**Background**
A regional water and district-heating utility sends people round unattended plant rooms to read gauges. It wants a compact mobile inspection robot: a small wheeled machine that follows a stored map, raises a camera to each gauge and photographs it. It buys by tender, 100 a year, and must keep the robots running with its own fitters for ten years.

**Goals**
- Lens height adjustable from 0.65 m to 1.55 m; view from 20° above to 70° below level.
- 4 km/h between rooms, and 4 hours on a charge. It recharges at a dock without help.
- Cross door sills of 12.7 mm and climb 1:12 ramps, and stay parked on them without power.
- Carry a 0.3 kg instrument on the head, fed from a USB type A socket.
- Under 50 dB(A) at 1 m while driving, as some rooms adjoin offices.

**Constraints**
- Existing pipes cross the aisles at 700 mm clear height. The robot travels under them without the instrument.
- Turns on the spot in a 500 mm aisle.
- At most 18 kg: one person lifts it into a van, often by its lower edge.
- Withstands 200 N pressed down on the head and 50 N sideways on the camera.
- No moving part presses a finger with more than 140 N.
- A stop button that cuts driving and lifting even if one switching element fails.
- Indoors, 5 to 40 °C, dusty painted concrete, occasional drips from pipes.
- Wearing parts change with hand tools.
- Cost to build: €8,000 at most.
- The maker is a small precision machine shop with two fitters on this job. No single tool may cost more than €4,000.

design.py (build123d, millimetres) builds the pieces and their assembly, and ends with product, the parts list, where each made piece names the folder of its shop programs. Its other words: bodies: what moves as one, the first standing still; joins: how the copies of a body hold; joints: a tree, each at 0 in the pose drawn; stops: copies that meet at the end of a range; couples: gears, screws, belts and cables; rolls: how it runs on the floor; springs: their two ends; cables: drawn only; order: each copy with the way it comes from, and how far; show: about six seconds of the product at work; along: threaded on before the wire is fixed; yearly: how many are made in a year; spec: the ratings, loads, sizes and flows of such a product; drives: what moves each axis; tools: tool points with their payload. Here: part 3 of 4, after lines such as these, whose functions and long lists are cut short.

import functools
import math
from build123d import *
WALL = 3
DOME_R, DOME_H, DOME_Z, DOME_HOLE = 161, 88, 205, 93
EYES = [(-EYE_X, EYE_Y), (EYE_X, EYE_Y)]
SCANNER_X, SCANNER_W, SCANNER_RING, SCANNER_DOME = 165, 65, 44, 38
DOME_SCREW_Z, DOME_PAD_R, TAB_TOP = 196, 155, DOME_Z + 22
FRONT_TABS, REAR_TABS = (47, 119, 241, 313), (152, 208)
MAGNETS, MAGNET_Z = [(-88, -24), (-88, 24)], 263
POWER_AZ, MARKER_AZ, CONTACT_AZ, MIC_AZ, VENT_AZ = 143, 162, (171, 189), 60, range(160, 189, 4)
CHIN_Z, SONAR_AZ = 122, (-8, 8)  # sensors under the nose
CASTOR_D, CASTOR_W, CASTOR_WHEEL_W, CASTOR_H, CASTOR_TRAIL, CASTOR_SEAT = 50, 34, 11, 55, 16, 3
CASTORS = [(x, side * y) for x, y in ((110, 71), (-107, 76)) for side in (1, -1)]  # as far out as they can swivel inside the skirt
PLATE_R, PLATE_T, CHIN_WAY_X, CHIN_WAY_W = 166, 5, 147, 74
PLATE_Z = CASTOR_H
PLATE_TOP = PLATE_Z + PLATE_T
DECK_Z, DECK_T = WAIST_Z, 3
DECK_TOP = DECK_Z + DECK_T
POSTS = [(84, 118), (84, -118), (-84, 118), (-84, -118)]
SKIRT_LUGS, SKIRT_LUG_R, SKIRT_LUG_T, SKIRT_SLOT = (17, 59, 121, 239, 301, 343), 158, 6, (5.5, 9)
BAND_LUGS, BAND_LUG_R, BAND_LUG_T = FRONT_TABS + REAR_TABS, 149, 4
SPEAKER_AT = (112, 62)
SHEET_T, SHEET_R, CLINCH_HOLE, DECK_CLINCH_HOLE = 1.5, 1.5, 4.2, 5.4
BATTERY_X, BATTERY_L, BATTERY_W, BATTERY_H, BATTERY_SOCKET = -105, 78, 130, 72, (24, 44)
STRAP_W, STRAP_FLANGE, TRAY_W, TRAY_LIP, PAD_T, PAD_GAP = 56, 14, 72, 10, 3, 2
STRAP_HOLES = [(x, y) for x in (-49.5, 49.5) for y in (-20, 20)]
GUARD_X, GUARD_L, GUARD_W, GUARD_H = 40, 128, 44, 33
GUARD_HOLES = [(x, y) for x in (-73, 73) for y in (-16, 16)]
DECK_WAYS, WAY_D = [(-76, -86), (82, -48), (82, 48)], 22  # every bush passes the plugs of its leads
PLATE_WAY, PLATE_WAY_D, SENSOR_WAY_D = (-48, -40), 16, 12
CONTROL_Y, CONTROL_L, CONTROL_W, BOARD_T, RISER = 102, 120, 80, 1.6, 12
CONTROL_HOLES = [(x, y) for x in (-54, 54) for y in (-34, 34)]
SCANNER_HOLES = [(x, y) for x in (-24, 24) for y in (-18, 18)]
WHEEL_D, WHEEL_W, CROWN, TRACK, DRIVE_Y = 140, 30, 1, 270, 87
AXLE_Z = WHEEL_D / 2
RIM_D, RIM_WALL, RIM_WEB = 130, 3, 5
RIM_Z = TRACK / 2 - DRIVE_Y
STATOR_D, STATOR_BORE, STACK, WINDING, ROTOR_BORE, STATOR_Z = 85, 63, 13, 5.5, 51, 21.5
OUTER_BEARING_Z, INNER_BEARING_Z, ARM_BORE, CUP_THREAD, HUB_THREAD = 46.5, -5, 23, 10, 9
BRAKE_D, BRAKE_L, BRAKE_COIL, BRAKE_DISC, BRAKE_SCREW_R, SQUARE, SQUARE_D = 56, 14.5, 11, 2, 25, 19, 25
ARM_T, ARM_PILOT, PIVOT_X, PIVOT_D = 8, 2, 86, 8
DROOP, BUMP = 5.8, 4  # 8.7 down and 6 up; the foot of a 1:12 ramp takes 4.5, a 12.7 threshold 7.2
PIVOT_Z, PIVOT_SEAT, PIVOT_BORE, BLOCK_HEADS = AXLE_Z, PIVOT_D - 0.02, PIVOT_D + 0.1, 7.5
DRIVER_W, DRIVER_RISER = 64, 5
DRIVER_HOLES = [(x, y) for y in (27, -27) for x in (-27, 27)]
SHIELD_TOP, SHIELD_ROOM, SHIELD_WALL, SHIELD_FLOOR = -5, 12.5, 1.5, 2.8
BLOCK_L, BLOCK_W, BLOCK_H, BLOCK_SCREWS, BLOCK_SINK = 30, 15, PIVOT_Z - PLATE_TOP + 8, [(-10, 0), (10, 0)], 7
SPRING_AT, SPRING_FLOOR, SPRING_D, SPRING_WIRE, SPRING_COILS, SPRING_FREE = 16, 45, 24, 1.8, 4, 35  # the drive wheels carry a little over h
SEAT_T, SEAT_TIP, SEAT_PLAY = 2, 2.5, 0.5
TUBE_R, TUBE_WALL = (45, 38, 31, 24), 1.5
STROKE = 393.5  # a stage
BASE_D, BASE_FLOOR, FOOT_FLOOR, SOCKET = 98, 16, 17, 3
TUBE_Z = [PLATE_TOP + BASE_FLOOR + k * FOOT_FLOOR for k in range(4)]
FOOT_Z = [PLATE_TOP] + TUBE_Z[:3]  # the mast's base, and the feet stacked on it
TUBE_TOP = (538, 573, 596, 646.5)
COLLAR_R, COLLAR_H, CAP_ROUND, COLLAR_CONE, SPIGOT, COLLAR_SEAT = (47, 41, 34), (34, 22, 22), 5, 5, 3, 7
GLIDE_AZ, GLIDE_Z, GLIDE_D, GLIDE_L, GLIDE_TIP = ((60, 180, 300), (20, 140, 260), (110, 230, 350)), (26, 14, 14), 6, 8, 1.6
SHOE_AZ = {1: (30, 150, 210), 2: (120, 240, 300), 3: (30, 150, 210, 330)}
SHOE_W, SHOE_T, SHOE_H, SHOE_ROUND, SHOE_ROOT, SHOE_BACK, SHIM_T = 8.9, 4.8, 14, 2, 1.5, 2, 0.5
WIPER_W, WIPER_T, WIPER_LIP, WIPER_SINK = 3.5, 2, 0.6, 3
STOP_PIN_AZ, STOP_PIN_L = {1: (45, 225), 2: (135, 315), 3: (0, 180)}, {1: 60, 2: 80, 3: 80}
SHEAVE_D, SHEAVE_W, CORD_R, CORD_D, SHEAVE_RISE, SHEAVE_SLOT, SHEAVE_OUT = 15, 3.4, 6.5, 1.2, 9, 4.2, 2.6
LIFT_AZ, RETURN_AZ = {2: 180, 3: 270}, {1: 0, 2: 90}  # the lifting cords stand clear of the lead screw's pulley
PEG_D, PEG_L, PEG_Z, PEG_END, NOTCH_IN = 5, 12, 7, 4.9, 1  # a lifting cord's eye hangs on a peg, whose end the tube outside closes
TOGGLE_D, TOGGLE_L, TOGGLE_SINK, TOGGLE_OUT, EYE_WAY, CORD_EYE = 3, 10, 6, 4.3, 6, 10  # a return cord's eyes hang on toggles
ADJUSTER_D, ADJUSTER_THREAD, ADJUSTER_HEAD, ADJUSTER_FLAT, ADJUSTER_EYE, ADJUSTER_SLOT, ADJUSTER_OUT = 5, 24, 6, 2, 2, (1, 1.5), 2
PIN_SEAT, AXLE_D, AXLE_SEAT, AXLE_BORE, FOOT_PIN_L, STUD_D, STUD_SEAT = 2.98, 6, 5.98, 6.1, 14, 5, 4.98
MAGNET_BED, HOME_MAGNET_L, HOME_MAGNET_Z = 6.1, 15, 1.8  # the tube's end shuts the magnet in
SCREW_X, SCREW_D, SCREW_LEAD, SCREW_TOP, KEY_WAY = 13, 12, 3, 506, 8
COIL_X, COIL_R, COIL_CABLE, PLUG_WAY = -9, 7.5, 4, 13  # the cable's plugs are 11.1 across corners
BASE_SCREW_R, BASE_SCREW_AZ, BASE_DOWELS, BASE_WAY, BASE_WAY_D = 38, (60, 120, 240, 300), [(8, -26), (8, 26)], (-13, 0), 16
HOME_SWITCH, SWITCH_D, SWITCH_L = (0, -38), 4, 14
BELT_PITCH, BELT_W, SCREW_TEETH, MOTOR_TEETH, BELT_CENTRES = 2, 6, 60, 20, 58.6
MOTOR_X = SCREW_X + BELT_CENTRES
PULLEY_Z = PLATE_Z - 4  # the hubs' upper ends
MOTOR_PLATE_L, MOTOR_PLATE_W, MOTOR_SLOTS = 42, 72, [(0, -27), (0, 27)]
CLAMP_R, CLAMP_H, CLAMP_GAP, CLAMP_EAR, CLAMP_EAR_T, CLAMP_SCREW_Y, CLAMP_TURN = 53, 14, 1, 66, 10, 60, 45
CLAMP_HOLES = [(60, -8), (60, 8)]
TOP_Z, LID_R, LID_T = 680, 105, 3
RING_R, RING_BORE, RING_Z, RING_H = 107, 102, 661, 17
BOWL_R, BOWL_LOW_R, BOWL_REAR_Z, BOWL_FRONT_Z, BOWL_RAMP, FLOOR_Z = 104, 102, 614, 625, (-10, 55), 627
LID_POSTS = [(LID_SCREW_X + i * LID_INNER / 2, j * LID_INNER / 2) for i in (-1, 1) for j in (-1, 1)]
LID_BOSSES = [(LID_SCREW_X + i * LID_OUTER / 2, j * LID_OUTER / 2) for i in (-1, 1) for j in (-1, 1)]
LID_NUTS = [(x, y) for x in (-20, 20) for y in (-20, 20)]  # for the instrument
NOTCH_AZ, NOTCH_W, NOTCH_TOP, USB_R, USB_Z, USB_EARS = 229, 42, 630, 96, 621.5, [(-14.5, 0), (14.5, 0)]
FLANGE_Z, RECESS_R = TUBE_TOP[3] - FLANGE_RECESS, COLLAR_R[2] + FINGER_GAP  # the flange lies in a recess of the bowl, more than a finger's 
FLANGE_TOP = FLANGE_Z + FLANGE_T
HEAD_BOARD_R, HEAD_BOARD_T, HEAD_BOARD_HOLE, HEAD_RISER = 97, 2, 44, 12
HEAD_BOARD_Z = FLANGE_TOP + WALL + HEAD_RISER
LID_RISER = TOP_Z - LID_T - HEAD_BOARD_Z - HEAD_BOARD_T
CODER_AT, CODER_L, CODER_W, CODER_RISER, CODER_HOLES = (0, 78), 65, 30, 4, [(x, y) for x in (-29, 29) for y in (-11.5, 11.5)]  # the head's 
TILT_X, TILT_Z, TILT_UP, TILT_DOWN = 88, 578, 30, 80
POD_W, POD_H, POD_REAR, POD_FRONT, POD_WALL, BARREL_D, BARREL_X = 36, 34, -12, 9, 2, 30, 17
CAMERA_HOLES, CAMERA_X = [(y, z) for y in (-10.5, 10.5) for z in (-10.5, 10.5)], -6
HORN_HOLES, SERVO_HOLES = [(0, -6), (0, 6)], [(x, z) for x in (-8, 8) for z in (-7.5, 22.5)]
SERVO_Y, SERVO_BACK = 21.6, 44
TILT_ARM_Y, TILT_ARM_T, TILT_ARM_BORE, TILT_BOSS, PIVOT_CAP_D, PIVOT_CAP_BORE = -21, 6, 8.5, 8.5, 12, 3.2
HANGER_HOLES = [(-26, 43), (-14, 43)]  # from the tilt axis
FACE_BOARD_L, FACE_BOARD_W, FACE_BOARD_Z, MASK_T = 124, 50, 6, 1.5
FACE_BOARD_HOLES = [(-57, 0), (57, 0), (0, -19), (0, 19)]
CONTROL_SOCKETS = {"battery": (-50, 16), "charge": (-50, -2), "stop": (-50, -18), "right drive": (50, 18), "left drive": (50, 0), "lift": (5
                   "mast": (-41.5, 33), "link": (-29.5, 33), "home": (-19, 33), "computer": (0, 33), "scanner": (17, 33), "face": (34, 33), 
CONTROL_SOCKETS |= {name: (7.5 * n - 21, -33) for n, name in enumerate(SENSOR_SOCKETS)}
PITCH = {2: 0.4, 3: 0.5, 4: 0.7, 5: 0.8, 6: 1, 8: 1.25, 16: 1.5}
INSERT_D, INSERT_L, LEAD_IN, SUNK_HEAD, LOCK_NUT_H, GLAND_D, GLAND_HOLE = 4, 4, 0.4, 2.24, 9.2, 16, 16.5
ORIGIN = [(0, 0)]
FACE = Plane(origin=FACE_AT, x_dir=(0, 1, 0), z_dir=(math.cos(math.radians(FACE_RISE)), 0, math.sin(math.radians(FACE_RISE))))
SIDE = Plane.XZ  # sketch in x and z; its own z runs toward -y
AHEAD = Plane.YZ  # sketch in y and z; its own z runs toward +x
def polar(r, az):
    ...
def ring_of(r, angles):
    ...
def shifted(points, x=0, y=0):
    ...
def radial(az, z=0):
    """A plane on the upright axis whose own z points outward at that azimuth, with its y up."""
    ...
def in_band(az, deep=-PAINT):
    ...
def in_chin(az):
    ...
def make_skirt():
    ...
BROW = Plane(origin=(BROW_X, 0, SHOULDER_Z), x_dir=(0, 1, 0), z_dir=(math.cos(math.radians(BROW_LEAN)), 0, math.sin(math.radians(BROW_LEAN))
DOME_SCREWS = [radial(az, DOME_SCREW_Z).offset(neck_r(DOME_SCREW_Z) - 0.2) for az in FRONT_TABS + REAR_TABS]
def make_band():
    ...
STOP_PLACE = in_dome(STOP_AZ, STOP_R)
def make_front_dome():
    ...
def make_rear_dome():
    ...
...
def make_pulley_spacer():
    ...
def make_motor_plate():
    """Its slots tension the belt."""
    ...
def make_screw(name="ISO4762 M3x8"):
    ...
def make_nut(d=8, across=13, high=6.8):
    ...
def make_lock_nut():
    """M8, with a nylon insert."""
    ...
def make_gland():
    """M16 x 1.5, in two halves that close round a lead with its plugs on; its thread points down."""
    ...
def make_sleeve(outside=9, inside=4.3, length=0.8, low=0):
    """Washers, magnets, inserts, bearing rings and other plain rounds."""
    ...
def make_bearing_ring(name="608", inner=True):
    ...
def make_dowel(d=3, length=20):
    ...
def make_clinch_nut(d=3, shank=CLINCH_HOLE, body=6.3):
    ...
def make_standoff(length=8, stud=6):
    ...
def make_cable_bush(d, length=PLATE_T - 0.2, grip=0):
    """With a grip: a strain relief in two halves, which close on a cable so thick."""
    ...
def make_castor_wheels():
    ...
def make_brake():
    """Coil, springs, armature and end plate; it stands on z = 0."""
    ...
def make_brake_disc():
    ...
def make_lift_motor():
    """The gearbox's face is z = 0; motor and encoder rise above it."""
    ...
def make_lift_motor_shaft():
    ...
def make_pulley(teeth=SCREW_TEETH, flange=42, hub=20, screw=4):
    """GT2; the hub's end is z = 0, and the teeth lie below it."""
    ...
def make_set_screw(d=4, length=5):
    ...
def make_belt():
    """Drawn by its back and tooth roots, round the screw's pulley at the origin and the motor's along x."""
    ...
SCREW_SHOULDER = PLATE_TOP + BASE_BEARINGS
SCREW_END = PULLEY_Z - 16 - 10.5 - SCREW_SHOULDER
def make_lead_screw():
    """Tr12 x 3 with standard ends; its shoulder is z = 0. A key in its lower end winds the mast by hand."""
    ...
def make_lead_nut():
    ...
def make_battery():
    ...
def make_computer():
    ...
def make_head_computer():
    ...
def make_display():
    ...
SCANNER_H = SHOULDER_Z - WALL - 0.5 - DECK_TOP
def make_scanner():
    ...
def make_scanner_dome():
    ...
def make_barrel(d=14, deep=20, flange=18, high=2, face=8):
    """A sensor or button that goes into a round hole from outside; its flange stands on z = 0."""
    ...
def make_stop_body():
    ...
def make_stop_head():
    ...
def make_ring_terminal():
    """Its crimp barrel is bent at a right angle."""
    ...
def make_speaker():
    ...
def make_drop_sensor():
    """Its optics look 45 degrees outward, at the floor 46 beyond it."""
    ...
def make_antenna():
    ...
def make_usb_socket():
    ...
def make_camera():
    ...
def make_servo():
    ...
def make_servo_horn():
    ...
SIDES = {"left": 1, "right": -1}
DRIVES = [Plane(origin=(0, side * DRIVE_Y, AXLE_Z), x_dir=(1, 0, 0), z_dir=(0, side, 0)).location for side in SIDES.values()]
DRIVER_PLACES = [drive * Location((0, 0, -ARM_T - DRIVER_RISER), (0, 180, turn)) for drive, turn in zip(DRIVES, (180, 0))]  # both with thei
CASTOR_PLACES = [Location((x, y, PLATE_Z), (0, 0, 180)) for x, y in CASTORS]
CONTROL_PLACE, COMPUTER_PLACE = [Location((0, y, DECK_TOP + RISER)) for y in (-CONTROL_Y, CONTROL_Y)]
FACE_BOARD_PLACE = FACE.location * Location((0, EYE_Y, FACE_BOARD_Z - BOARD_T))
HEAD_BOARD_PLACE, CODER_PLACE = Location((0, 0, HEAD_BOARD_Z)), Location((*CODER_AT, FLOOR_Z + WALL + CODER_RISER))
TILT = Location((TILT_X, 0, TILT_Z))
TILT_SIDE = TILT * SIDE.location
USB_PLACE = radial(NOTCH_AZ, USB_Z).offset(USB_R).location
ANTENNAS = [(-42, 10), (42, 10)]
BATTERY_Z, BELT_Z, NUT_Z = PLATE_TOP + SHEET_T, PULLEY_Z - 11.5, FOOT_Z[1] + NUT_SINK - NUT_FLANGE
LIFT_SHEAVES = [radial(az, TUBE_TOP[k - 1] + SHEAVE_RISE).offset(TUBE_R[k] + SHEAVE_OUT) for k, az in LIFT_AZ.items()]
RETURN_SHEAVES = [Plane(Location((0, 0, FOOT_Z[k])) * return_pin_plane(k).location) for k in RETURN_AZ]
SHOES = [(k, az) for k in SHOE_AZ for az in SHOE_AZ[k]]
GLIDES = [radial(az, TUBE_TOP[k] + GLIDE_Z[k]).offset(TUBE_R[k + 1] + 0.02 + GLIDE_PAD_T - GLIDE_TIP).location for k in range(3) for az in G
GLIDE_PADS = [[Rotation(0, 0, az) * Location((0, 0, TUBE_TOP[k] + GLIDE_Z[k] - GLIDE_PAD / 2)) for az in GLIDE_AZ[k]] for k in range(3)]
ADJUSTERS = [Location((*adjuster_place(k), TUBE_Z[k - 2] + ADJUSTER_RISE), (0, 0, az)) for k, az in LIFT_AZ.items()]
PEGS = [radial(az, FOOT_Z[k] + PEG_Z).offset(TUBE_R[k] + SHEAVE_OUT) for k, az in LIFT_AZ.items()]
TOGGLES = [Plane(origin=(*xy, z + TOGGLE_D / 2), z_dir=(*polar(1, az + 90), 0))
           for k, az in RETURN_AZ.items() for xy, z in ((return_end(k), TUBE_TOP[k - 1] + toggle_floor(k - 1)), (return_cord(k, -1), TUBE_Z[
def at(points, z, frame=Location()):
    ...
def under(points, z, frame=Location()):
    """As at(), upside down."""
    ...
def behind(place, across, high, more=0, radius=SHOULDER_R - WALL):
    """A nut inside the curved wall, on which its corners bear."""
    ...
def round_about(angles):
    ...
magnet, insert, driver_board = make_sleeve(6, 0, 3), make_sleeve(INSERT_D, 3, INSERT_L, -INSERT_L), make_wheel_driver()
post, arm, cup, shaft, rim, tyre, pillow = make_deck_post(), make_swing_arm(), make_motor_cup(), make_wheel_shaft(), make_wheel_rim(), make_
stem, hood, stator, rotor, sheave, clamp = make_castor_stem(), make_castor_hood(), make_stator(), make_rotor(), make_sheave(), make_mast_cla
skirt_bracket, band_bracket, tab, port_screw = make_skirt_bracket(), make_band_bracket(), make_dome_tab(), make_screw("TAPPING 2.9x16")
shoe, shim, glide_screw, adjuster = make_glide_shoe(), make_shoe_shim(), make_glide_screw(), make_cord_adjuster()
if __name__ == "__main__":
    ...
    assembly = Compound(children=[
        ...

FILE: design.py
        *[place * make_castor_wheels() for place in CASTOR_PLACES],  # Castor wheels
        *[place * make_lock_nut() for place in at(CASTORS, PLATE_TOP)],  # Castor nut
        Location((*PLATE_WAY, PLATE_TOP), (180, 0, 0)) * make_cable_bush(PLATE_WAY_D, PLATE_T + 1),  # Plate bush-1
        Location((*BASE_WAY, PLATE_Z)) * make_cable_bush(BASE_WAY_D, grip=COIL_CABLE),  # Mast bush-1
        Location((COIL_X, 0, TUBE_TOP[3]), (180, 0, 0)) * make_gland(),  # Cable gland-1
        Location((COIL_X, 0, FLANGE_TOP)) * make_nut(GLAND_D, 19, 2.8),  # Gland nut-1
        *[place * make_cable_bush(SENSOR_WAY_D) for place in at([HOME_SWITCH], PLATE_Z) + under(DROP_SENSORS, PLATE_TOP)],  # Switch bush
        *[place * make_drop_sensor() for place in DROP_PLACES],  # Drop sensor
        *[place * make_screw("ISO4762 M3x6") for place in under(DROP_SCREWS, PLATE_Z - 2)],  # Drop sensor screw
        Location((BATTERY_X, 0, PLATE_TOP)) * make_battery_tray(),  # Battery tray-1
        Location((BATTERY_X, 0, BATTERY_Z)) * make_battery(),  # Battery-1
        Location((BATTERY_X, 0, BATTERY_Z + BATTERY_H + PAD_GAP - PAD_T)) * make_battery_pad(),  # Battery pad-1
        Location((BATTERY_X, 0, BATTERY_Z)) * make_battery_strap(),  # Battery strap-1
        *[place * make_clinch_nut() for place in at(shifted(STRAP_HOLES, BATTERY_X), BATTERY_Z + SHEET_T)],  # Clinch nut
        *[place * make_screw("ISO4762 M3x10") for place in under(shifted(STRAP_HOLES, BATTERY_X), PLATE_Z)],  # Strap screw
        Location((GUARD_X, 0, PLATE_Z), (180, 0, 0)) * make_belt_guard(),  # Belt guard-1
        *[place * make_screw("ISO4762 M3x6") for place in under(shifted(GUARD_HOLES, GUARD_X), PLATE_Z - SHEET_T)],  # Guard screw
        *[place * post for place in at(POSTS, PLATE_TOP)],  # Deck post
        *[place * make_screw("ISO4762 M4x12") for place in under(POSTS, PLATE_Z) + at(POSTS, DECK_TOP)],  # Post screw
        Location((0, 0, DECK_Z)) * make_deck(),  # Deck-1
        *[place * make_clinch_nut(4, DECK_CLINCH_HOLE, 7.9) for place in under(DECK_M4, DECK_Z)],  # Deck nut
        *[place * make_cable_bush(WAY_D, DECK_T + 1) for place in under(DECK_WAYS, DECK_TOP)],  # Deck bush
        *[place * make_wheel_well() for place in at(WELLS, DECK_TOP)],  # Wheel well
        *[place * make_screw("ISO7380 M3x6") for place in at(WELL_SCREWS, DECK_TOP + 2)],  # Well screw
        *[place * make_standoff(RISER) for place in at(RISERS, DECK_TOP)],  # Deck standoff
        CONTROL_PLACE * make_control_board(),  # Control board-1
        COMPUTER_PLACE * make_computer(),  # Computer-1
        *[place * make_screw("ISO4762 M3x6") for place in at(CONTROL_HOLES, BOARD_T, CONTROL_PLACE) + at(CONTROL_HOLES, 2, COMPUTER_PLACE)],  # Board screw
        Location((SCANNER_X, 0, DECK_TOP)) * make_scanner(),  # Scanner-1
        Location((SCANNER_X, 0, DECK_TOP + SCANNER_H + 4.5)) * make_scanner_dome(),  # Scanner dome-1
        *[place * make_screw("ISO7380 M3x8") for place in under(shifted(SCANNER_HOLES, SCANNER_X), DECK_Z)],  # Scanner screw

        *[drive * arm for drive in DRIVES],  # Swing arm
        *[drive * Location((*PIVOT, -ARM_T / 2 - 20)) * make_dowel(PIVOT_D, 40) for drive in DRIVES],  # Pivot pin
        *[place * pillow for place in at(BLOCK_PLACES, PLATE_TOP)],  # Pivot block
        *[place * make_screw("ISO4762 M4x16") for place in at(BLOCK_HOLES, PLATE_TOP + BLOCK_H - BLOCK_SINK)],  # Block screw
        *[drive * Rotation(0, 0, turn) * cup for drive, turn in zip(DRIVES, (180, 0))],  # Motor cup
        *[place * make_screw("ISO4762 M3x16") for drive in DRIVES for place in under(CUP_SCREWS, -ARM_T, drive)],  # Cup screw
        *[drive * Location((0, 0, STATOR_Z)) * stator for drive in DRIVES],  # Wheel stator
        *[drive * Location((0, 0, STATOR_Z)) * rotor for drive in DRIVES],  # Wheel rotor
        *[drive * shaft for drive in DRIVES],  # Wheel shaft
        *[drive * Location((0, 0, ARM_PILOT)) * make_brake() for drive in DRIVES],  # Wheel brake
        *[drive * Location((0, 0, ARM_PILOT)) * make_brake_disc() for drive in DRIVES],  # Brake disc
        *[place * make_screw("ISO7380 M3x20") for drive in DRIVES for place in at(BRAKE_SCREWS, ARM_PILOT + BRAKE_L, drive)],  # Brake screw
        *[drive * Location((0, 0, SHAFT_END)) * magnet for drive in DRIVES],  # Encoder magnet
        *[drive * Location((0, 0, OUTER_BEARING_Z)) * make_bearing_ring("6805", True) for drive in DRIVES],  # Hub bearing inner
        *[drive * Location((0, 0, OUTER_BEARING_Z)) * make_bearing_ring("6805", False) for drive in DRIVES],  # Hub bearing outer
        *[drive * Location((0, 0, INNER_BEARING_Z)) * make_bearing_ring("6902", True) for drive in DRIVES],  # Arm bearing inner
        *[drive * Location((0, 0, INNER_BEARING_Z)) * make_bearing_ring("6902", False) for drive in DRIVES],  # Arm bearing outer
        *[drive * Location((0, 0, RIM_Z)) * rim for drive in DRIVES],  # Wheel rim
        *[drive * Location((0, 0, RIM_Z)) * tyre for drive in DRIVES],  # Tyre
        *[place * make_screw("ISO4762 M4x12") for drive in DRIVES for place in at(HUB_SCREWS, HUB_Z + RIM_WEB, drive)],  # Hub screw
        *[place * make_standoff(DRIVER_RISER) for drive in DRIVES for place in under(DRIVER_HOLES, -ARM_T, drive)],  # Driver standoff
        *[place * driver_board for place in DRIVER_PLACES],  # Wheel driver
        *[place * make_screw("ISO4762 M3x5") for driver in DRIVER_PLACES for place in at(DRIVER_HOLES[:2], BOARD_T, driver)],  # Driver screw
        *[place * make_driver_cover() for place in DRIVER_PLACES],  # Driver cover
        *[place * make_screw("ISO4762 M3x8") for driver in DRIVER_PLACES for place in at(DRIVER_HOLES[2:], BOARD_T + SHIELD_FLOOR, driver)],  # Cover screw
        *[place * make_wheel_spring() for place in at(SPRING_PLACES, AXLE_Z + SPRING_FLOOR)],  # Wheel spring
        *[place * make_spring_seat() for place in under(SPRING_PLACES, DECK_Z)],  # Spring seat
        *[place * make_screw("ISO4762 M4x12") for place in at(SPRING_PLACES, DECK_TOP)],  # Seat screw

        Location((0, 0, PLATE_TOP)) * make_mast_base(),  # Mast base-1
        *[place * make_dowel(4, 12) for place in at(BASE_DOWELS, PLATE_TOP - 4)],  # Base dowel
        *[place * make_screw("ISO4762 M5x14") for place in under(BASE_SCREWS, PLATE_Z)],  # Base screw
        Location((*HOME_SWITCH, TUBE_Z[0] - SWITCH_L - 0.5)) * make_sleeve(SWITCH_D, 0, SWITCH_L),  # Home switch-1
        Location((*HOME_SWITCH, FOOT_Z[1] + HOME_MAGNET_Z)) * make_sleeve(6, 0, HOME_MAGNET_L),  # Home magnet-1
        *[Location((SCREW_X, 0, z)) * make_bearing_ring("608", True) for z in (PLATE_TOP, PLATE_TOP + BASE_BEARINGS / 2)],  # Screw bearing inner
        *[Location((SCREW_X, 0, z)) * make_bearing_ring("608", False) for z in (PLATE_TOP, PLATE_TOP + BASE_BEARINGS / 2)],  # Screw bearing outer
        Location((SCREW_X, 0, SCREW_SHOULDER)) * make_lead_screw(),  # Lead screw-1
        Location((SCREW_X, 0, NUT_Z)) * make_lead_nut(),  # Lead nut-1
        *[place * make_screw("ISO7380 M3x12") for place in under(NUT_HOLES, NUT_Z)],  # Nut screw
        Location((COIL_X, 0, GUARD_TUBE_Z)) * make_screw_guard(),  # Screw guard-1
        Location((COIL_X, 0, TUBE_Z[0])) * make_guard_foot(),  # Guard foot-1
        Location((SCREW_X, 0, PULLEY_Z)) * make_pulley_spacer(),  # Pulley spacer-1
        Location((SCREW_X, 0, PULLEY_Z)) * make_pulley(SCREW_TEETH, 42, 20, 4),  # Screw pulley-1
        Location((SCREW_X + 8.5, 0, PULLEY_Z - 3.5), (0, 90, 0)) * make_set_screw(4, 5),  # Screw pulley grub-1
        Location((SCREW_X, 0, PULLEY_Z - 16), (180, 0, 0)) * make_lock_nut(),  # Screw lock nut-1
        Location((MOTOR_X, 0, PLATE_Z - DECK_T)) * make_motor_plate(),  # Motor plate-1
        Location((MOTOR_X, 0, PLATE_Z)) * make_lift_motor(),  # Lift motor-1
        Location((MOTOR_X, 0, PLATE_Z)) * make_lift_motor_shaft(),  # Lift motor shaft-1
        *[place * make_screw("ISO4762 M3x8") for place in under(shifted(MOTOR_HOLES, MOTOR_X), PLATE_Z - DECK_T)],  # Motor screw
        *[place * make_screw("ISO7380 M4x8") for place in under(shifted(MOTOR_SLOTS, MOTOR_X), PLATE_Z - DECK_T)],  # Tension screw
        Location((MOTOR_X, 0, PULLEY_Z)) * make_pulley(MOTOR_TEETH, 16, 16, 3),  # Motor pulley-1
        Location((MOTOR_X + 7, 0, PULLEY_Z - 3.5), (0, 90, 0)) * make_set_screw(3, 4),  # Motor pulley grub-1
        Location((SCREW_X, 0, BELT_Z)) * make_belt(),  # Lift belt-1
        Location((0, 0, TUBE_Z[0])) * make_tube(0),  # Fixed tube-1
        Location((0, 0, TUBE_Z[1])) * make_tube(1),  # First tube-1
        Location((0, 0, TUBE_Z[2])) * make_tube(2),  # Second tube-1
        Location((0, 0, TUBE_Z[3])) * make_tube(3),  # Third tube-1
        Location((0, 0, FOOT_Z[1])) * make_guide_foot(1),  # First foot-1
        Location((0, 0, FOOT_Z[2])) * make_guide_foot(2),  # Second foot-1
        Location((0, 0, FOOT_Z[3])) * make_guide_foot(3),  # Third foot-1
        Location((0, 0, TUBE_TOP[0])) * make_collar(0),  # Fixed collar-1
        Location((0, 0, TUBE_TOP[1])) * make_collar(1),  # First collar-1
        Location((0, 0, TUBE_TOP[2])) * make_collar(2),  # Second collar-1
        Location((0, 0, TUBE_TOP[0] + COLLAR_H[0] - WIPER_SINK)) * make_wiper(0),  # Fixed wiper-1
        Location((0, 0, TUBE_TOP[1] + COLLAR_H[1] - WIPER_SINK)) * make_wiper(1),  # First wiper-1
        Location((0, 0, TUBE_TOP[2] + COLLAR_H[2] - WIPER_SINK)) * make_wiper(2),  # Second wiper-1
        *[place * port_screw for k in range(4) for place in under(ports(k), TUBE_Z[k] - COLLAR_SEAT)],  # Foot screw
        *[place * port_screw for k in range(4) for place in at(ports(k), TUBE_TOP[k] + COLLAR_SEAT if k < 3 else FLANGE_TOP)],  # Collar screw
        *[place * make_dowel(3, STOP_PIN_L[1]) for place in at(stop_pins(1), FOOT_Z[1] + stop_pin_z(1))],  # Short stop pin
        *[place * make_dowel(3, STOP_PIN_L[k]) for k in (2, 3) for place in at(stop_pins(k), FOOT_Z[k] + stop_pin_z(k))],  # Long stop pin
        *[Rotation(0, 0, az) * Location((TUBE_R[k] - SHOE_BACK, 0, FOOT_Z[k] + SHOE_Z)) * shoe for k, az in SHOES],  # Glide shoe
        *[radial(az, FOOT_Z[k] + SHOE_Z + SHOE_H / 2).offset(TUBE_R[k] - SHOE_BACK - SHIM_T).location * shim for k, az in SHOES],  # Shoe shim
        *[place * glide_screw for place in GLIDES],  # Glide screw
        *[place * make_dowel(3, 3) for place in GLIDES],  # Glide tip
        *[place * make_glide_pad(0) for place in GLIDE_PADS[0]],  # Fixed pad
        *[place * make_glide_pad(1) for place in GLIDE_PADS[1]],  # First pad
        *[place * make_glide_pad(2) for place in GLIDE_PADS[2]],  # Second pad
        *[plane.location * sheave for plane in LIFT_SHEAVES + RETURN_SHEAVES],  # Sheave
        *[plane.location * make_sheave_stud() for plane in LIFT_SHEAVES],  # Sheave stud
        *[plane.offset(-FOOT_PIN_L / 2).location * make_dowel(AXLE_D, FOOT_PIN_L) for plane in RETURN_SHEAVES],  # Foot sheave pin
        *[plane.offset(PEG_END - SHEAVE_OUT - PEG_L).location * make_dowel(PEG_D, PEG_L) for plane in PEGS],  # Cord peg
        *[plane.offset(-TOGGLE_L / 2).location * make_dowel(TOGGLE_D, TOGGLE_L) for plane in TOGGLES],  # Cord toggle
        *[place * adjuster for place in ADJUSTERS],  # Cord adjuster
        *[place * clamp for place in CLAMP_PLACES],  # Mast clamp
        *[place * Location((CLAMP_EAR_T, CLAMP_SCREW_Y, CLAMP_H / 2), (0, 90, 0)) * make_screw("ISO4762 M4x20") for place in CLAMP_PLACES],  # Clamp screw
        *[place * make_screw("ISO4762 M4x20") for half in CLAMP_PLACES for place in at(CLAMP_HOLES, CLAMP_H, half)],  # Clamp foot screw

        Location() * make_skirt(),  # Skirt-1
        *[place * skirt_bracket for place in round_about(SKIRT_LUGS)],  # Skirt bracket
        *[place * make_screw("ISO7380 M4x10") for place in under(ring_of(SKIRT_LUG_R, SKIRT_LUGS), PLATE_Z - SKIRT_LUG_T)],  # Skirt screw
        *[place * make_barrel(14, 20, 18, 1.2, 8) for place in (in_chin(0), in_band(180))],  # Driving camera
        *[in_chin(az) * make_barrel(14, 14, 18, 1.5, 12) for az in SONAR_AZ],  # Ultrasonic sensor
        Location() * make_band(),  # Band-1
        *[place * band_bracket for place in round_about(BAND_LUGS)],  # Band bracket
        *[place * make_screw("ISO7380 M4x10") for place in at(ring_of(BAND_LUG_R, BAND_LUGS), DECK_TOP + BAND_LUG_T)],  # Band screw
        STOP_PLACE * make_stop_body(),  # Stop switch-1
        STOP_PLACE * make_stop_head(),  # Stop button-1
        behind(STOP_PLACE, 19, 2.5, radius=DOME_R) * make_nut(16, 19, 2.5),  # Stop switch nut-1
        in_band(POWER_AZ) * make_barrel(12, 18, 14, 2, 9),  # Power button-1
        behind(in_band(POWER_AZ), 14, 2) * make_nut(12, 14, 2),  # Power button nut-1
        in_band(MARKER_AZ) * make_barrel(8, 14, 10, 1.5, 5),  # Marker sensor-1
        behind(in_band(MARKER_AZ), 10, 2) * make_nut(8, 10, 2),  # Marker nut-1
        *[behind(place, 17, 2.5) * make_nut(14, 17, 2.5) for place in (*[in_chin(az) for az in (0, *SONAR_AZ)], in_band(180))],  # Sensor nut
        *[in_band(az) * make_charge_contact() for az in CONTACT_AZ],  # Charge contact
        *[behind(in_band(az), 7, 0.8, 3.2) * make_ring_terminal() for az in CONTACT_AZ],  # Ring terminal
        *[behind(in_band(az), 7, 3.2, more) * make_nut(4, 7, 3.2) for more in (0, 4) for az in CONTACT_AZ],  # Contact nut
        Location((*SPEAKER_AT, DECK_TOP), (180, 0, 0)) * make_speaker(),  # Speaker-1
        in_band(MIC_AZ, WALL) * make_sleeve(6, 0, 2.7, -2.7),  # Microphone-1
        *[place * make_antenna() for place in at(ANTENNAS, -WALL, BROW.location)],  # Antenna
        Location() * make_front_dome(),  # Front dome-1
        Location() * make_rear_dome(),  # Rear dome-1
        Location() * make_top_cover(),  # Top cover-1
        Location() * make_cover_seat(),  # Cover seat-1
        Location() * make_seam_strip(1),  # Left seam strip-1
        Location() * make_seam_strip(-1),  # Right seam strip-1
        *[place * tab for place in round_about(az - 180 for az in FRONT_TABS + REAR_TABS)],  # Dome tab
        *[radial(az, DOME_SCREW_Z).offset(DOME_PAD_R).location * insert for az in FRONT_TABS + REAR_TABS],  # Dome insert
        *[plane.location * make_screw("ISO10642 M3x10") for plane in DOME_SCREWS],  # Dome screw
        *[place * magnet for place in at(MAGNETS, MAGNET_Z - 3) + at(MAGNETS, MAGNET_Z)],  # Cover magnet
        FACE.location * make_face_window(),  # Face window-1
        FACE.location * make_face_bracket(),  # Face bracket-1
        FACE_BOARD_PLACE * make_face_board(),  # Face board-1
        *[place * make_display() for place in at(EYES, FACE_BOARD_Z, FACE.location)],  # Eye display
        *[place * make_screw("TAPPING 2.2x6.5") for place in under(FACE_BOARD_HOLES, 0, FACE_BOARD_PLACE)],  # Face screw

        Location((0, 0, FLANGE_Z)) * make_head_flange(),  # Head flange-1
        Location((0, 0, FLOOR_Z)) * make_head_bowl(),  # Head bowl-1
        *[place * insert for place in at(LID_BOSSES, TOP_Z - LID_T) + at(HANGER_HOLES, -TILT_ARM_Y, TILT_SIDE) + under(HANGER_HOLES, -SERVO_BACK, TILT_SIDE)],  # Bowl insert
        USB_PLACE * make_usb_socket(),  # USB socket-1
        *[place * make_screw("ISO7380 M3x8") for place in at(USB_EARS, 2.5, USB_PLACE)],  # Socket screw
        CODER_PLACE * make_head_computer(),  # Head computer-1
        *[place * make_screw("TAPPING 2.2x6.5") for place in at(CODER_HOLES, BOARD_T, CODER_PLACE)],  # Head computer screw
        *[place * make_standoff(HEAD_RISER, 8) for place in at(LID_POSTS, FLANGE_TOP + WALL)],  # Long head standoff
        HEAD_BOARD_PLACE * make_head_board(),  # Head board-1
        *[place * make_standoff(LID_RISER) for place in at(LID_POSTS, HEAD_BOARD_Z + HEAD_BOARD_T)],  # Short head standoff
        Location((0, 0, RING_Z)) * make_light_ring(),  # Light ring-1
        Location((0, 0, TOP_Z - LID_T)) * make_head_lid(),  # Head lid-1
        *[place * make_screw("ISO10642 M3x8") for place in at(LID_POSTS + LID_BOSSES, TOP_Z)],  # Lid screw
        *[place * make_clinch_nut() for place in under(LID_NUTS, TOP_Z - LID_T)],  # Lid nut
        *[place * make_screw("ISO10642 M3x8") for place in at(LID_NUTS, TOP_Z)],  # Lid plug
        TILT * make_servo(),  # Tilt servo-1
        TILT * make_servo_horn(),  # Servo horn-1
        TILT_SIDE * Location((0, 0, -SERVO_BACK - DECK_T)) * make_servo_plate(),  # Servo plate-1
        *[place * make_screw("ISO4762 M2x8") for place in under(SERVO_HOLES, -SERVO_BACK - DECK_T, TILT_SIDE)],  # Servo screw
        *[place * make_screw("ISO7380 M3x8") for place in under(HANGER_HOLES, -SERVO_BACK - DECK_T, TILT_SIDE)],  # Servo plate screw
        TILT_SIDE * Location((0, 0, -TILT_ARM_Y)) * make_tilt_arm(),  # Tilt arm-1
        *[place * make_screw("ISO7380 M3x10") for place in at(HANGER_HOLES, TILT_ARM_T - TILT_ARM_Y, TILT_SIDE)],  # Tilt arm screw
        TILT_SIDE * Location((0, 0, 1 - TILT_ARM_Y)) * make_bearing_ring("685", True),  # Tilt bearing inner-1
        TILT_SIDE * Location((0, 0, 1 - TILT_ARM_Y)) * make_bearing_ring("685", False),  # Tilt bearing outer-1
        TILT_SIDE * Location((0, 0, TILT_ARM_T - TILT_ARM_Y)) * make_pivot_cap(),  # Pivot cap-1
        TILT_SIDE * Location((0, 0, TILT_ARM_T - TILT_ARM_Y + 2.5)) * make_screw("ISO10642 M3x12"),  # Pivot screw-1
        TILT_SIDE * Location((0, 0, 1 - TILT_ARM_Y)) * insert,  # Pod insert-1
        TILT * make_camera_pod(),  # Camera pod-1
        *[place * make_screw("ISO4762 M2x5") for place in at(HORN_HOLES, POD_WALL - POD_W / 2, TILT_SIDE)],  # Horn screw
        TILT * make_camera(),  # Inspection camera-1
        TILT * make_pod_back(),  # Pod back-1
        *[place * make_screw("TAPPING 2.2x16") for place in under(CAMERA_HOLES, POD_REAR - POD_WALL, TILT * AHEAD.location)],  # Pod screw
    ])

# ---------------------------------------------------------------- product

UP, DOWN, FORE, AFT, LEFT, RIGHT = [0, 0, 1], [0, 0, -1], [1, 0, 0], [-1, 0, 0], [0, 1, 0], [0, -1, 0]
STAGES = ("Fixed", "First", "Second", "Third")
STAGE_BODIES = ("frame", "first stage", "second stage", "third stage")
AL, TUBE_AL, SHEET_AL, POM = "aluminium 6061-T6", "aluminium 6063-T6", "aluminium 5052-H32", "acetal (POM)"


def each(name, count, lot=0):
    """The names of so many copies; lot: which run of that many."""
    return [f"{name}-{lot * count + n + 1}" for n in range(count)]


def one(*names, n=1):
    return [f"{name}-{n}" for name in names]


def outward(az, sign=1):
    return [round(sign * v, 4) for v in (*polar(1, az), 0)]


def square_to(place, sign=1):
    return [round(sign * v, 4) for v in Plane(place).z_dir]


def made(material, finish, *names, **more):
    return {name: {"folder": name.lower().replace(" ", "_"), "material": material, "finish": finish, **more} for name in names}


def standard(size, *names):
    return {name: {"bought": size} for name in names}


def unit(name, finish, grams, threads=(), material="steel"):
    return {"bought": name, "finish": finish, "material": material, "grams": grams, **({"threads": list(threads)} if threads else {})}


def thread(d, z0, z1, points=ORIGIN, plane=Plane.XY, male=False, pitch=None):
    return [{"male": male, "d": d, "pitch": pitch or PITCH[d], "from": list(plane.from_local_coords((x, y, z0))), "to": list(plane.from_local_coords((x, y, z1)))} for x, y in points]


def panel_nut(d, pitch, across, high):
    grams = round(0.0085 * high * (0.866 * across ** 2 - 0.785 * d ** 2), 1)
    return unit(f"thin panel nut M{d}x{pitch}, hexagon {across}, {high} thick, brass", "nickel", grams, thread(d, 0, high, pitch=pitch), "brass")


def standoff(length, stud=6):
    return unit(f"brass spacer pillar M3 x {length}, stud {stud}", "nickel", round(0.2 * length + 0.1, 1),
                thread(3, 0, -stud, male=True) + thread(3, length, max(length - 7, 0.8)), "brass")


CASTOR = "hoodless twin-wheel castor 50, stem M8 x 15, 30 kg"
WHEEL_MOTOR = "frameless torque motor 85 x 13, bore 51, 1.4 N m, 24 V 4 A winding, Hall sensors"
BRAKE = "slim spring-applied brake 56 x 14.5, 1.3 N m, 24 V 7 W, square drive 19"
GLIDE = "set screw with nylon tip M6 x 8, socket 3"
LIFT_MOTOR = "planetary gear motor 36 mm, 24 V 1.6 A, 1100 rpm, 0.2 N m, encoder"
LEAD_SCREW = "lead screw Tr12 x 3 x 434, standard ends 8, with flanged bronze nut"
SERVO = "bus servo 20 x 34 x 26, 5 V 1.5 A, 288:1, 0.5 N m, 12-bit absolute encoder"
SCANNER = "3D laser scanner 65 x 65 x 60, 360 x 59 deg, 9 to 27 V 6.5 W, Ethernet"
STOP_SWITCH = "emergency stop switch 16 mm, head 30, 2 NC, 24 V 2 A, latching, twist to release"
POWER_BUTTON = "latching push switch 12 mm, 24 V 2 A"

pieces = {
    **made("ABS", "white paint", "Skirt", "Front dome", "Rear dome"),
    **made("ABS", "black paint", "Band"),
    **made("PA12", "white paint", "Top cover"),
    **made("PA12", "black paint", "Head bowl", "Camera pod", "Pod back"),
    **made("PA12", "black plastic", "Face bracket", "Skirt bracket", "Band bracket", "Dome tab", "Cover seat", "Left seam strip", "Right seam strip", "Wheel well", "Driver cover"),
    **made("PC", "#20242a clear", "Face window"),
    **made("acrylic", "#fbeeff plastic", "Light ring"),
    **made("mild steel S235", "zinc steel", "Chassis plate"),
    **made(SHEET_AL, "aluminium", "Deck", "Battery tray", "Battery strap", "Belt guard", "Motor plate"),
    **made(SHEET_AL, "black paint", "Head lid", "Servo plate"),
    **made(AL, "aluminium", "Deck post", "Swing arm", "Motor cup", "Wheel shaft", "Wheel rim", "Mast base", "Mast clamp", "Pulley spacer", "Pivot cap", "Guard foot", *[f"{stage} foot" for stage in STAGES[1:]]),
    **made(AL, "black anodised", "Head flange", "Tilt arm", *[f"{stage} collar" for stage in STAGES[:3]]),
    **made(TUBE_AL, "black anodised", *[f"{stage} tube" for stage in STAGES]),
    **made(TUBE_AL, "aluminium", "Screw guard"),
    **made(POM, "white plastic", "Pivot block", "Spring seat", "Sheave", "Glide shoe", *[f"{stage} pad" for stage in STAGES[:3]]),
    **made("stainless steel 304", "stainless steel", "Shoe shim"),
    **made("felt", "black felt", *[f"{stage} wiper" for stage in STAGES[:3]]),
    **made("foam", "black foam", "Battery pad"),
    **made("TPU", "dark grey rubber", "Tyre"),
    **made("spring steel", "steel", "Wheel spring"),
    **made("free-cutting steel 11SMnPb30", "blackened steel", "Sheave stud"),
    **made("brass C360", "nickel", "Charge contact"),
    **made("brass C360", "brass", "Cord adjuster"),
    **made("FR4", "green plastic", "Control board", "Wheel driver", "Face board"),
    **made("FR4", "white plastic", "Head board"),
    "Castor stem": unit(CASTOR, "zinc steel", 15, thread(8, 0, 15, male=True)),
    "Castor hood": unit(CASTOR, "black plastic", 17, material="PA6"),
    "Castor wheels": unit(CASTOR, "dark grey plastic", 34, material="PA6"),
    "Wheel stator": unit(WHEEL_MOTOR, "copper", 336),
    "Wheel rotor": unit(WHEEL_MOTOR, "steel", 120),
    "Wheel brake": unit(BRAKE, "zinc steel", 160),
    "Brake disc": unit(BRAKE, "brown plastic", 5, material="bakelite"),
    "Encoder magnet": unit("encoder magnet 6 x 3, neodymium, magnetised across its diameter", "nickel", 0.6, material="neodymium magnet"),
    "Glide screw": unit(GLIDE, "blackened steel", 1, thread(GLIDE_D, GLIDE_TIP, GLIDE_L, male=True)),
    "Glide tip": unit(GLIDE, "white plastic", 0.03, material="PA6"),
    "Cable gland": unit("split cable gland M16 x 1.5, for leads of 4 to 8 with plugs", "black plastic", 6, thread(GLAND_D, 0, -8, male=True), "PA6"),
    "Lift motor": unit(LIFT_MOTOR, "steel", 345, thread(3, 0, 7, MOTOR_HOLES)),
    "Lift motor shaft": unit(LIFT_MOTOR, "steel", 11),
    "Lead screw": unit(LEAD_SCREW, "steel", 320, thread(8, SCREW_END, SCREW_END + 12.5, male=True)),
    "Lead nut": unit(LEAD_SCREW, "bronze", 42, material="bronze"),
    "Screw pulley": unit("timing pulley GT2, 60 teeth, bore 8", "aluminium", 31, thread(4, 4, 10, [(0, -3.5)], AHEAD), "aluminium"),
    "Motor pulley": unit("timing pulley GT2, 20 teeth, bore 8", "aluminium", 5, thread(3, 4, 8, [(0, -3.5)], AHEAD), "aluminium"),
    "Lift belt": unit("timing belt GT2-6-200", "black rubber", 2, material="rubber"),
    "Home switch": unit("reed switch, cylindrical 4 x 14, 24 V 0.5 A, with leads", "black plastic", 1, material="ABS"),
    "Battery": unit("lithium-ion pack 7S4P 25.2 V 300 Wh 15 A, with protection board, thermistor and XT30 socket", "blue plastic", 1700, material="PVC"),
    "Computer": unit("embedded computer 120 x 80 with heat sink, 9 to 36 V 15 W, two Ethernet ports, Wi-Fi and LTE", "dark grey paint", 330, material="aluminium"),
    "Head computer": unit("video computer 65 x 30 with heat sink, 9 to 36 V 3 W, Ethernet, two USB ports", "dark grey paint", 35, material="aluminium"),
    "Eye display": unit("colour display module 36 x 50, 240 x 320, SPI, 3.3 V 60 mA", "#0a9cff plastic", 9, material="glass"),
    "Scanner": unit(SCANNER, "aluminium", 250, thread(3, 0, 6, SCANNER_HOLES), "aluminium"),
    "Scanner dome": unit(SCANNER, "gloss black plastic", 15, material="PC"),
    "Drop sensor": unit("infrared drop sensor, 45 deg optics, 5 V 20 mA", "black plastic", 3, material="ABS"),
    "Driving camera": unit("wide-angle USB camera, barrel M14 x 1, 5 V 1 W", "black plastic", 8, thread(14, 0, -12, male=True, pitch=1), "aluminium"),
    "Ultrasonic sensor": unit("ultrasonic range sensor, barrel M14 x 1, 5 V 15 mA", "black plastic", 6, thread(14, 0, -12, male=True, pitch=1), "ABS"),
    "Marker sensor": unit("infrared dock marker sensor, barrel M8 x 0.75, 5 V 5 mA", "black plastic", 2, thread(8, 0, -12, male=True, pitch=0.75), "ABS"),
    "Sensor nut": panel_nut(14, 1, 17, 2.5), "Marker nut": panel_nut(8, 0.75, 10, 2), "Gland nut": panel_nut(GLAND_D, 1.5, 19, 2.8),
    "Stop switch": unit(STOP_SWITCH, "yellow plastic", 14, thread(16, 0, -9.5, male=True, pitch=1), "PA6"),
    "Stop button": unit(STOP_SWITCH, "red plastic", 7, material="PA6"),
    "Stop switch nut": panel_nut(16, 1, 19, 2.5),
    "Power button": unit(POWER_BUTTON, "steel", 7, thread(12, 0, -12, male=True, pitch=0.75), "stainless steel"),
    "Power button nut": panel_nut(12, 0.75, 14, 2),
    "Ring terminal": unit("right-angle ring terminal M4, 1.5 mm2", "tin", 0.7, material="copper"),
    "Speaker": unit("speaker 28 mm, 8 ohm 2 W", "black plastic", 6),
    "Microphone": unit("electret microphone 6 x 2.7, 2 V", "aluminium", 0.3, material="aluminium"),
    "Antenna": unit("self-adhesive film antenna 40 x 12", "black plastic", 1, material="PET"),
    "USB socket": unit("USB type A panel socket with lead, 5 V 0.5 A", "black plastic", 9, thread(3, 0, -6, USB_EARS), "PVC"),
    "Inspection camera": unit("4K USB camera module 26 x 26 with M12 lens, 5 V 1.5 W", "black plastic", 14, material="ABS"),
    "Tilt servo": unit(SERVO, "black plastic", 17, thread(2, -SERVO_BACK, 6 - SERVO_BACK, SERVO_HOLES, SIDE), "PA6-GF30"),
    "Servo horn": unit(SERVO, "black anodised", 2, thread(2, -POD_W / 2, 0.1 - SERVO_Y, HORN_HOLES, SIDE), "aluminium"),
    "Plate bush": unit("ribbed nylon cable bush 16 x 14 x 6", "black plastic", 0.3, material="PA6"),
    "Mast bush": unit("split nylon strain-relief bush 16 x 4 x 5", "black plastic", 1.2, material="PA6"),
    "Switch bush": unit("ribbed nylon cable bush 12 x 10 x 5", "black plastic", 0.2, material="PA6"),
    "Deck bush": unit("ribbed nylon cable bush 22 x 20 x 4", "black plastic", 0.5, material="PA6"),
    "Deck standoff": standoff(RISER), "Driver standoff": standoff(DRIVER_RISER), "Long head standoff": standoff(HEAD_RISER, 8), "Short head standoff": standoff(LID_RISER),
    **standard("BEARING 6805", "Hub bearing inner", "Hub bearing outer"),
    **standard("BEARING 6902", "Arm bearing inner", "Arm bearing outer"),
    **standard("BEARING 608", "Screw bearing inner", "Screw bearing outer"),
    **standard("BEARING 685", "Tilt bearing inner", "Tilt bearing outer"),
    **standard("MAGNET 6x3", "Cover magnet"), **standard(f"MAGNET 6x{HOME_MAGNET_L}", "Home magnet"),
    **standard("INSERT M3x4", "Dome insert", "Bowl insert", "Pod insert"),
    **standard("CLINCH M3", "Clinch nut", "Lid nut"), **standard("CLINCH M4", "Deck nut"),
    **standard("ISO7040 M8", "Castor nut", "Screw lock nut"), **standard("ISO4032 M4", "Contact nut"),
    **standard("ISO2338 8x40", "Pivot pin"), **standard("ISO2338 4x12", "Base dowel"), **standard(f"ISO2338 {AXLE_D}x{FOOT_PIN_L}", "Foot sheave pin"),
    **standard(f"ISO2338 3x{STOP_PIN_L[1]}", "Short stop pin"), **standard(f"ISO2338 3x{STOP_PIN_L[2]}", "Long stop pin"),
    **standard(f"ISO2338 {PEG_D}x{PEG_L}", "Cord peg"), **standard(f"ISO2338 {TOGGLE_D}x{TOGGLE_L}", "Cord toggle"),
    **standard("ISO4026 M4x5", "Screw pulley grub"), **standard("ISO4026 M3x4", "Motor pulley grub"),
    **standard("ISO4762 M2x5", "Horn screw"), **standard("ISO4762 M2x8", "Servo screw"),
    **standard("ISO4762 M3x5", "Driver screw"), **standard("ISO4762 M3x6", "Drop sensor screw", "Guard screw", "Board screw"),
    **standard("ISO4762 M3x8", "Motor screw", "Cover screw"), **standard("ISO4762 M3x10", "Strap screw"), **standard("ISO4762 M3x16", "Cup screw"),
    **standard("ISO4762 M4x12", "Seat screw", "Post screw", "Hub screw"),
    **standard("ISO4762 M4x20", "Clamp screw", "Clamp foot screw"), **standard("ISO4762 M4x16", "Block screw"), **standard("ISO4762 M5x14", "Base screw"),
    **standard("ISO7380 M3x8", "Scanner screw", "Socket screw", "Servo plate screw"), **standard("ISO7380 M3x10", "Tilt arm screw"),
    **standard("ISO7380 M3x6", "Well screw"), **standard("ISO7380 M3x12", "Nut screw"), **standard("ISO7380 M3x20", "Brake screw"),
    **standard("ISO7380 M4x8", "Tension screw"), **standard("ISO7380 M4x10", "Skirt screw", "Band screw"),
    **standard("ISO10642 M3x8", "Lid screw", "Lid plug"), **standard("ISO10642 M3x10", "Dome screw"), **standard("ISO10642 M3x12", "Pivot screw"),
    **standard("TAPPING 2.2x16", "Pod screw"), **standard("TAPPING 2.2x6.5", "Face screw", "Head computer screw"), **standard("TAPPING 2.9x16", "Foot screw", "Collar screw"),
}
pieces["Cord adjuster"]["threads"] = thread(ADJUSTER_D, ADJUSTER_END, -ADJUSTER_TOP, male=True)
for name, k, deep in (("Mast base", 2, BASE_FLOOR), ("First foot", 3, FOOT_FLOOR)):
    pieces[name]["threads"] = thread(ADJUSTER_D, 0, deep, [adjuster_place(k)])

STOP_PINS = {1: each("Short stop pin", 2), 2: each("Long stop pin", 2), 3: each("Long stop pin", 2, 1)}
CORD_ENDS = {1: ["Cord adjuster-2", "Cord toggle-3"], 2: ["Cord peg-1", "Cord toggle-2"], 3: ["Cord peg-2", "Cord toggle-4"]}
FOOT_SHOES = {k: [n for n, (stage, _) in enumerate(SHOES, 1) if stage == k] for k in SHOE_AZ}
HEAD = [*each("Head computer screw", 4), *one("Cable gland", "Gland nut", "Head flange", "Head bowl", "Head computer", "USB socket", "Head board", "Light ring", "Head lid", "Tilt servo", "Servo plate", "Tilt arm", "Tilt bearing outer"), *each("Bowl insert", 8), *each("Socket screw", 2),
        *each("Long head standoff", 4), *each("Short head standoff", 4), *each("Lid screw", 8), *each("Lid nut", 4), *each("Lid plug", 4), *each("Servo screw", 4), *each("Servo plate screw", 2), *each("Tilt arm screw", 2)]

bodies = {"frame": one("Chassis plate")}
joints, stops, couples, springs, drives = [], [], [], [], []
# The inner ring of each arm's bearing is held by retaining compound
# Set screws, and the screws of the wheel drives, the lift drive and the camera's pivot, go in with thread locker
joins = [
    ["Battery pad-1", "Battery strap-1", "glue"], ["Home switch-1", "Mast base-1", "glue"], ["Screw guard-1", "Guard foot-1", "glue"], ["Guard foot-1", "Mast base-1", "press"],
    ["Pod insert-1", "Camera pod-1", "press"], ["Tilt bearing outer-1", "Tilt arm-1", "press"], ["Cover seat-1", "Rear dome-1", "glue"], ["Speaker-1", "Deck-1", "glue"],
    *[[f"Dome insert-{n}", f"Dome tab-{n}", "press"] for n in range(1, 7)],
    *[[copy, host, how] for copies, host, how in (
        (each("Switch bush", 7) + one("Plate bush", "Mast bush"), "Chassis plate-1", "press"), (each("Deck bush", 3) + each("Deck nut", 10), "Deck-1", "press"),
        (each("Clinch nut", 4), "Battery strap-1", "press"), (each("Lid nut", 4), "Head lid-1", "press"), (each("Base dowel", 2) + each("Screw bearing outer", 2), "Mast base-1", "press"), (each("Mast clamp", 2), "Fixed tube-1", "clamp"),
        (each("Skirt bracket", 6), "Skirt-1", "glue"), (["Microphone-1", *each("Antenna", 2), *each("Band bracket", 6)], "Band-1", "glue"),
        (each("Dome tab", 4) + one("Face bracket", "Left seam strip", "Right seam strip"), "Front dome-1", "glue"), (each("Dome tab", 2, 2), "Rear dome-1", "glue"), (each("Bowl insert", 8), "Head bowl-1", "press"),
        (each("Cover magnet", 2), "Cover seat-1", "glue"), (each("Cover magnet", 2, 1), "Top cover-1", "glue"), (one("Face window"), "Face bracket-1", "glue"), (each("Eye display", 2), "Face board-1", "glue")) for copy in copies],
    *[[f"Cover magnet-{n}", f"Cover magnet-{n + 2}", "magnet"] for n in (1, 2)],
    *[[f"Shoe shim-{n}", f"{STAGES[k]} foot-1", "glue"] for n, (k, _) in enumerate(SHOES, 1)],
    *[[f"{stage} wiper-1", f"{stage} collar-1", "press"] for stage in STAGES[:3]],
    *[[pad, f"{stage} collar-1", "rests"] for stage in STAGES[:3] for pad in each(f"{stage} pad", 3)],
    *[[f"Cord peg-{k - 1}", f"{STAGES[k]} foot-1", "press"] for k in LIFT_AZ],
    *[[f"Cord toggle-{n}", f"{bed}-1", "rests"] for n, bed in enumerate(("Fixed collar", "Second foot", "First collar", "Third foot"), 1)],
    # Low-strength thread locker, so that they can be set again
    *[[screw, f"{STAGES[k]} collar-1", "glue"] for k in range(3) for screw in each("Glide screw", 3, k)], ["Cord adjuster-1", "Mast base-1", "glue"], ["Cord adjuster-2", "First foot-1", "glue"],
]

for n, (side, way) in enumerate(SIDES.items(), 1):
    bodies[f"{side} arm"] = [*one("Swing arm", "Pivot pin", "Motor cup", "Wheel stator", "Hub bearing outer", "Arm bearing outer", "Wheel brake", "Wheel driver", "Driver cover", n=n),
                             *[copy for name, count in (("Cup screw", 4), ("Brake screw", 3), ("Driver standoff", 4), ("Driver screw", 2), ("Cover screw", 2)) for copy in each(name, count, n - 1)]]
    bodies[f"{side} wheel"] = [*one("Wheel shaft", "Wheel rotor", "Brake disc", "Encoder magnet", "Hub bearing inner", "Arm bearing inner", "Wheel rim", "Tyre", n=n), *each("Hub screw", 4, n - 1)]
    joins += [[*one(a, b, n=n), how] for a, b, how in (
        ("Pivot pin", "Swing arm", "press"), ("Wheel stator", "Motor cup", "glue"), ("Hub bearing outer", "Motor cup", "press"), ("Arm bearing outer", "Swing arm", "press"), ("Wheel rotor", "Wheel shaft", "glue"),
        ("Encoder magnet", "Wheel shaft", "glue"), ("Hub bearing inner", "Wheel shaft", "press"), ("Arm bearing inner", "Wheel shaft", "glue"), ("Tyre", "Wheel rim", "overmould"))]
    joints += [{"name": f"{side} suspension", "type": "hinge", "on": "frame", "moves": f"{side} arm", "at": [PIVOT_X, way * (DRIVE_Y - ARM_T / 2), PIVOT_Z], "axis": LEFT, "range": [-DROOP, BUMP]},
               {"name": f"{side} wheel", "type": "hinge", "on": f"{side} arm", "moves": f"{side} wheel", "at": [0, way * TRACK / 2, AXLE_Z], "axis": LEFT}]
    stops += [{"joint": f"{side} suspension", "at": -DROOP, "between": [f"Swing arm-{n}", "Chassis plate-1"]}, {"joint": f"{side} suspension", "at": BUMP, "between": one("Motor cup", "Spring seat", n=n)}]
    springs.append({"copy": f"Wheel spring-{n}", "from": [f"{side} arm", [*SPRING_PLACES[n - 1], AXLE_Z + SPRING_FLOOR]], "to": ["frame", [*SPRING_PLACES[n - 1], DECK_Z - SEAT_T]]})
    drives.append({"joint": f"{side} wheel", "by": one("Wheel stator", "Wheel rotor", n=n), "rated": 1.4, "peak": 3, "speed": 1140, "brake": True})

for n, (x, y) in enumerate(CASTORS, 1):
    bodies[f"castor {n} hood"], bodies[f"castor {n} wheels"] = one("Castor hood", n=n), one("Castor wheels", n=n)
    joints += [{"name": f"castor {n} swivel", "type": "hinge", "on": "frame", "moves": f"castor {n} hood", "at": [x, y, PLATE_Z - 10], "axis": UP},
               {"name": f"castor {n} roll", "type": "hinge", "on": f"castor {n} hood", "moves": f"castor {n} wheels", "at": [x - CASTOR_TRAIL, y, CASTOR_D / 2], "axis": LEFT}]

LIFTS = {1: "lift", 2: "second lift", 3: "third lift"}
for k, lift in LIFTS.items():
    stage = STAGES[k]
    bodies[STAGE_BODIES[k]] = [*one(f"{stage} tube", f"{stage} foot"), *STOP_PINS[k], *CORD_ENDS[k], *each("Foot screw", 4, k), *each("Collar screw", 4, k),
                               *[copy for n in FOOT_SHOES[k] for copy in one("Glide shoe", "Shoe shim", n=n)],
                               *(one(f"{stage} collar", f"{stage} wiper") + one("Sheave stud", "Foot sheave pin", n=k) + each("Glide screw", 3, k) + each("Glide tip", 3, k) + each(f"{stage} pad", 3) if k < 3 else HEAD)]
    joins += [[pin, f"{stage} foot-1", "press"] for pin in STOP_PINS[k]]
    joints.append({"name": lift, "type": "slide", "on": STAGE_BODIES[k - 1], "moves": STAGE_BODIES[k], "at": [0, 0, TUBE_TOP[k - 1]], "axis": UP, "range": [0, STROKE]})
    stops += [{"joint": lift, "at": 0, "between": [f"{stage} foot-1", f"{STAGES[k - 1]} foot-1" if k > 1 else "Mast base-1"]}, {"joint": lift, "at": STROKE, "between": [STOP_PINS[k][0], f"{STAGES[k - 1]} collar-1"]}]
    if k > 1:
        couples.append({"follows": lift, "drive": LIFTS[k - 1], "ratio": 1, "cable": True})
    if k < 3:
        joins += [[f"Sheave stud-{k}", f"{stage} collar-1", "press"], [f"Foot sheave pin-{k}", f"{stage} foot-1", "press"]]
        for name, plane, n in ((f"lifting sheave {k}", LIFT_SHEAVES[k - 1], k), (f"return sheave {k}", RETURN_SHEAVES[k - 1], k + 2)):
            bodies[name] = one("Sheave", n=n)
            joints.append({"name": name, "type": "hinge", "on": STAGE_BODIES[k], "moves": name, "at": list(plane.origin), "axis": list(plane.z_dir)})

bodies["first stage"] += [*one("Lead nut", "Home magnet"), *each("Nut screw", 2)]
bodies["lead screw"] = [*one("Lead screw", "Pulley spacer", "Screw pulley", "Screw pulley grub", "Screw lock nut"), *each("Screw bearing inner", 2)]
bodies["motor shaft"] = one("Lift motor shaft", "Motor pulley", "Motor pulley grub")
bodies["camera"] = [*one("Camera pod", "Pod back", "Inspection camera", "Servo horn", "Pod insert", "Pivot cap", "Pivot screw", "Tilt bearing inner"), *each("Horn screw", 2), *each("Pod screw", 4)]
bodies["stop button"] = one("Stop button")
joints += [
    {"name": "lead screw", "type": "hinge", "on": "frame", "moves": "lead screw", "at": [SCREW_X, 0, SCREW_SHOULDER], "axis": UP},
    {"name": "lift motor", "type": "hinge", "on": "frame", "moves": "motor shaft", "at": [MOTOR_X, 0, PLATE_Z], "axis": UP},
    {"name": "tilt", "type": "hinge", "on": "third stage", "moves": "camera", "at": [TILT_X, 0, TILT_Z], "axis": LEFT, "range": [-TILT_UP, TILT_DOWN]},
    {"name": "stop", "type": "slide", "on": "frame", "moves": "stop button", "at": list(STOP_PLACE.position), "axis": square_to(STOP_PLACE, -1), "range": [0, 4], "holds_by": one("Stop button", "Stop switch")},
]
couples += [{"follows": "lead screw", "drive": "lift", "ratio": -360 / SCREW_LEAD, "between": one("Lead screw", "Lead nut"), "unit": True},
            {"follows": "lift motor", "drive": "lead screw", "between": one("Motor pulley", "Screw pulley"), "belt": "Lift belt-1"}]
drives += [{"joint": "lift", "by": one("Lift motor", "Lift motor shaft"), "rated": 240, "peak": 290, "speed": 18},  # at the nut, within the bridge's current limit; near the top the stages need up to 240 with friction
           {"joint": "tilt", "by": one("Tilt servo", "Servo horn"), "rated": 0.1, "peak": 0.35, "speed": 60}]


def cable(d, finish, *corners):
    """A cable along straight runs with round bends; a body's name holds for the corners after it."""
    body, path = "frame", []
    for corner in corners:
        if isinstance(corner, str):
            body = corner
        else:
            path.append((body, Vector(corner)))
    runs = [b - a for (_, a), (_, b) in zip(path, path[1:])]
    through = [(*path[0], runs[0])]
    for n, (body, corner) in enumerate(path[1:-1]):
        room = min(runs[n].length * (0.49 if n else 0.95), runs[n + 1].length * (0.49 if n + 2 < len(runs) else 0.95))
        reach = min(4.5 * d * math.tan(math.radians(runs[n].get_angle(runs[n + 1])) / 2), room)
        through += [(body, corner - runs[n].normalized() * reach, runs[n]), (body, corner + runs[n + 1].normalized() * reach, runs[n + 1])]
    return strand(d, finish, through + [(*path[-1], runs[-1])])


def strand(d, finish, through):
    return {"d": d, "finish": finish, "through": [[body, [round(v, 2) for v in point], [round(v, 3) for v in Vector(way).normalized()]] for body, point, way in through]}


def lead(place, xy=(0, 0), *heights):
    """Points on a line square to a board or a face."""
    return [(place * Location((*xy, z))).position for z in heights]


def socket(name, z, aside=0):
    """From a socket of the control board up to that height."""
    x, y = CONTROL_SOCKETS[name]
    return lead(CONTROL_PLACE, (x + aside, y), BOARD_T, z - CONTROL_PLACE.position.Z)


def shaft_way(xy, z0, z1, dx=0, dy=0):
    return [(xy[0] + dx, xy[1] + dy, z) for z in (z0, z1)]


def computer_port(end, y, z=167, out=26):
    return [(end * (48 + out), y, z), (end * 48, y, z)]


def coder_lead(end, y, to, z, *corners):
    """Out of one end of the head's computer, round the flange's recess to a place, and there up or down to a height."""
    port = [(CODER_PLACE * Location((end * (CODER_L / 2 - 7 + run), y, 9))).position for run in (0, 20)]
    return ["third stage", *port, *[(*xy, port[0].Z) for xy in corners], *shaft_way(to, port[0].Z, z)]


def eye(stage, pin, d, away):
    """A spliced eye round a pin of that diameter, from its throat back to its throat."""
    body, r, across = STAGE_BODIES[stage], (d + CORD_D) / 2, away.cross(pin.z_dir)
    throat = pin.origin + away * CORD_EYE
    return [(body, throat, -away), (body, pin.origin + across * r, -away), (body, pin.origin - away * r, -across), (body, pin.origin - across * r, away), (body, throat, away)]
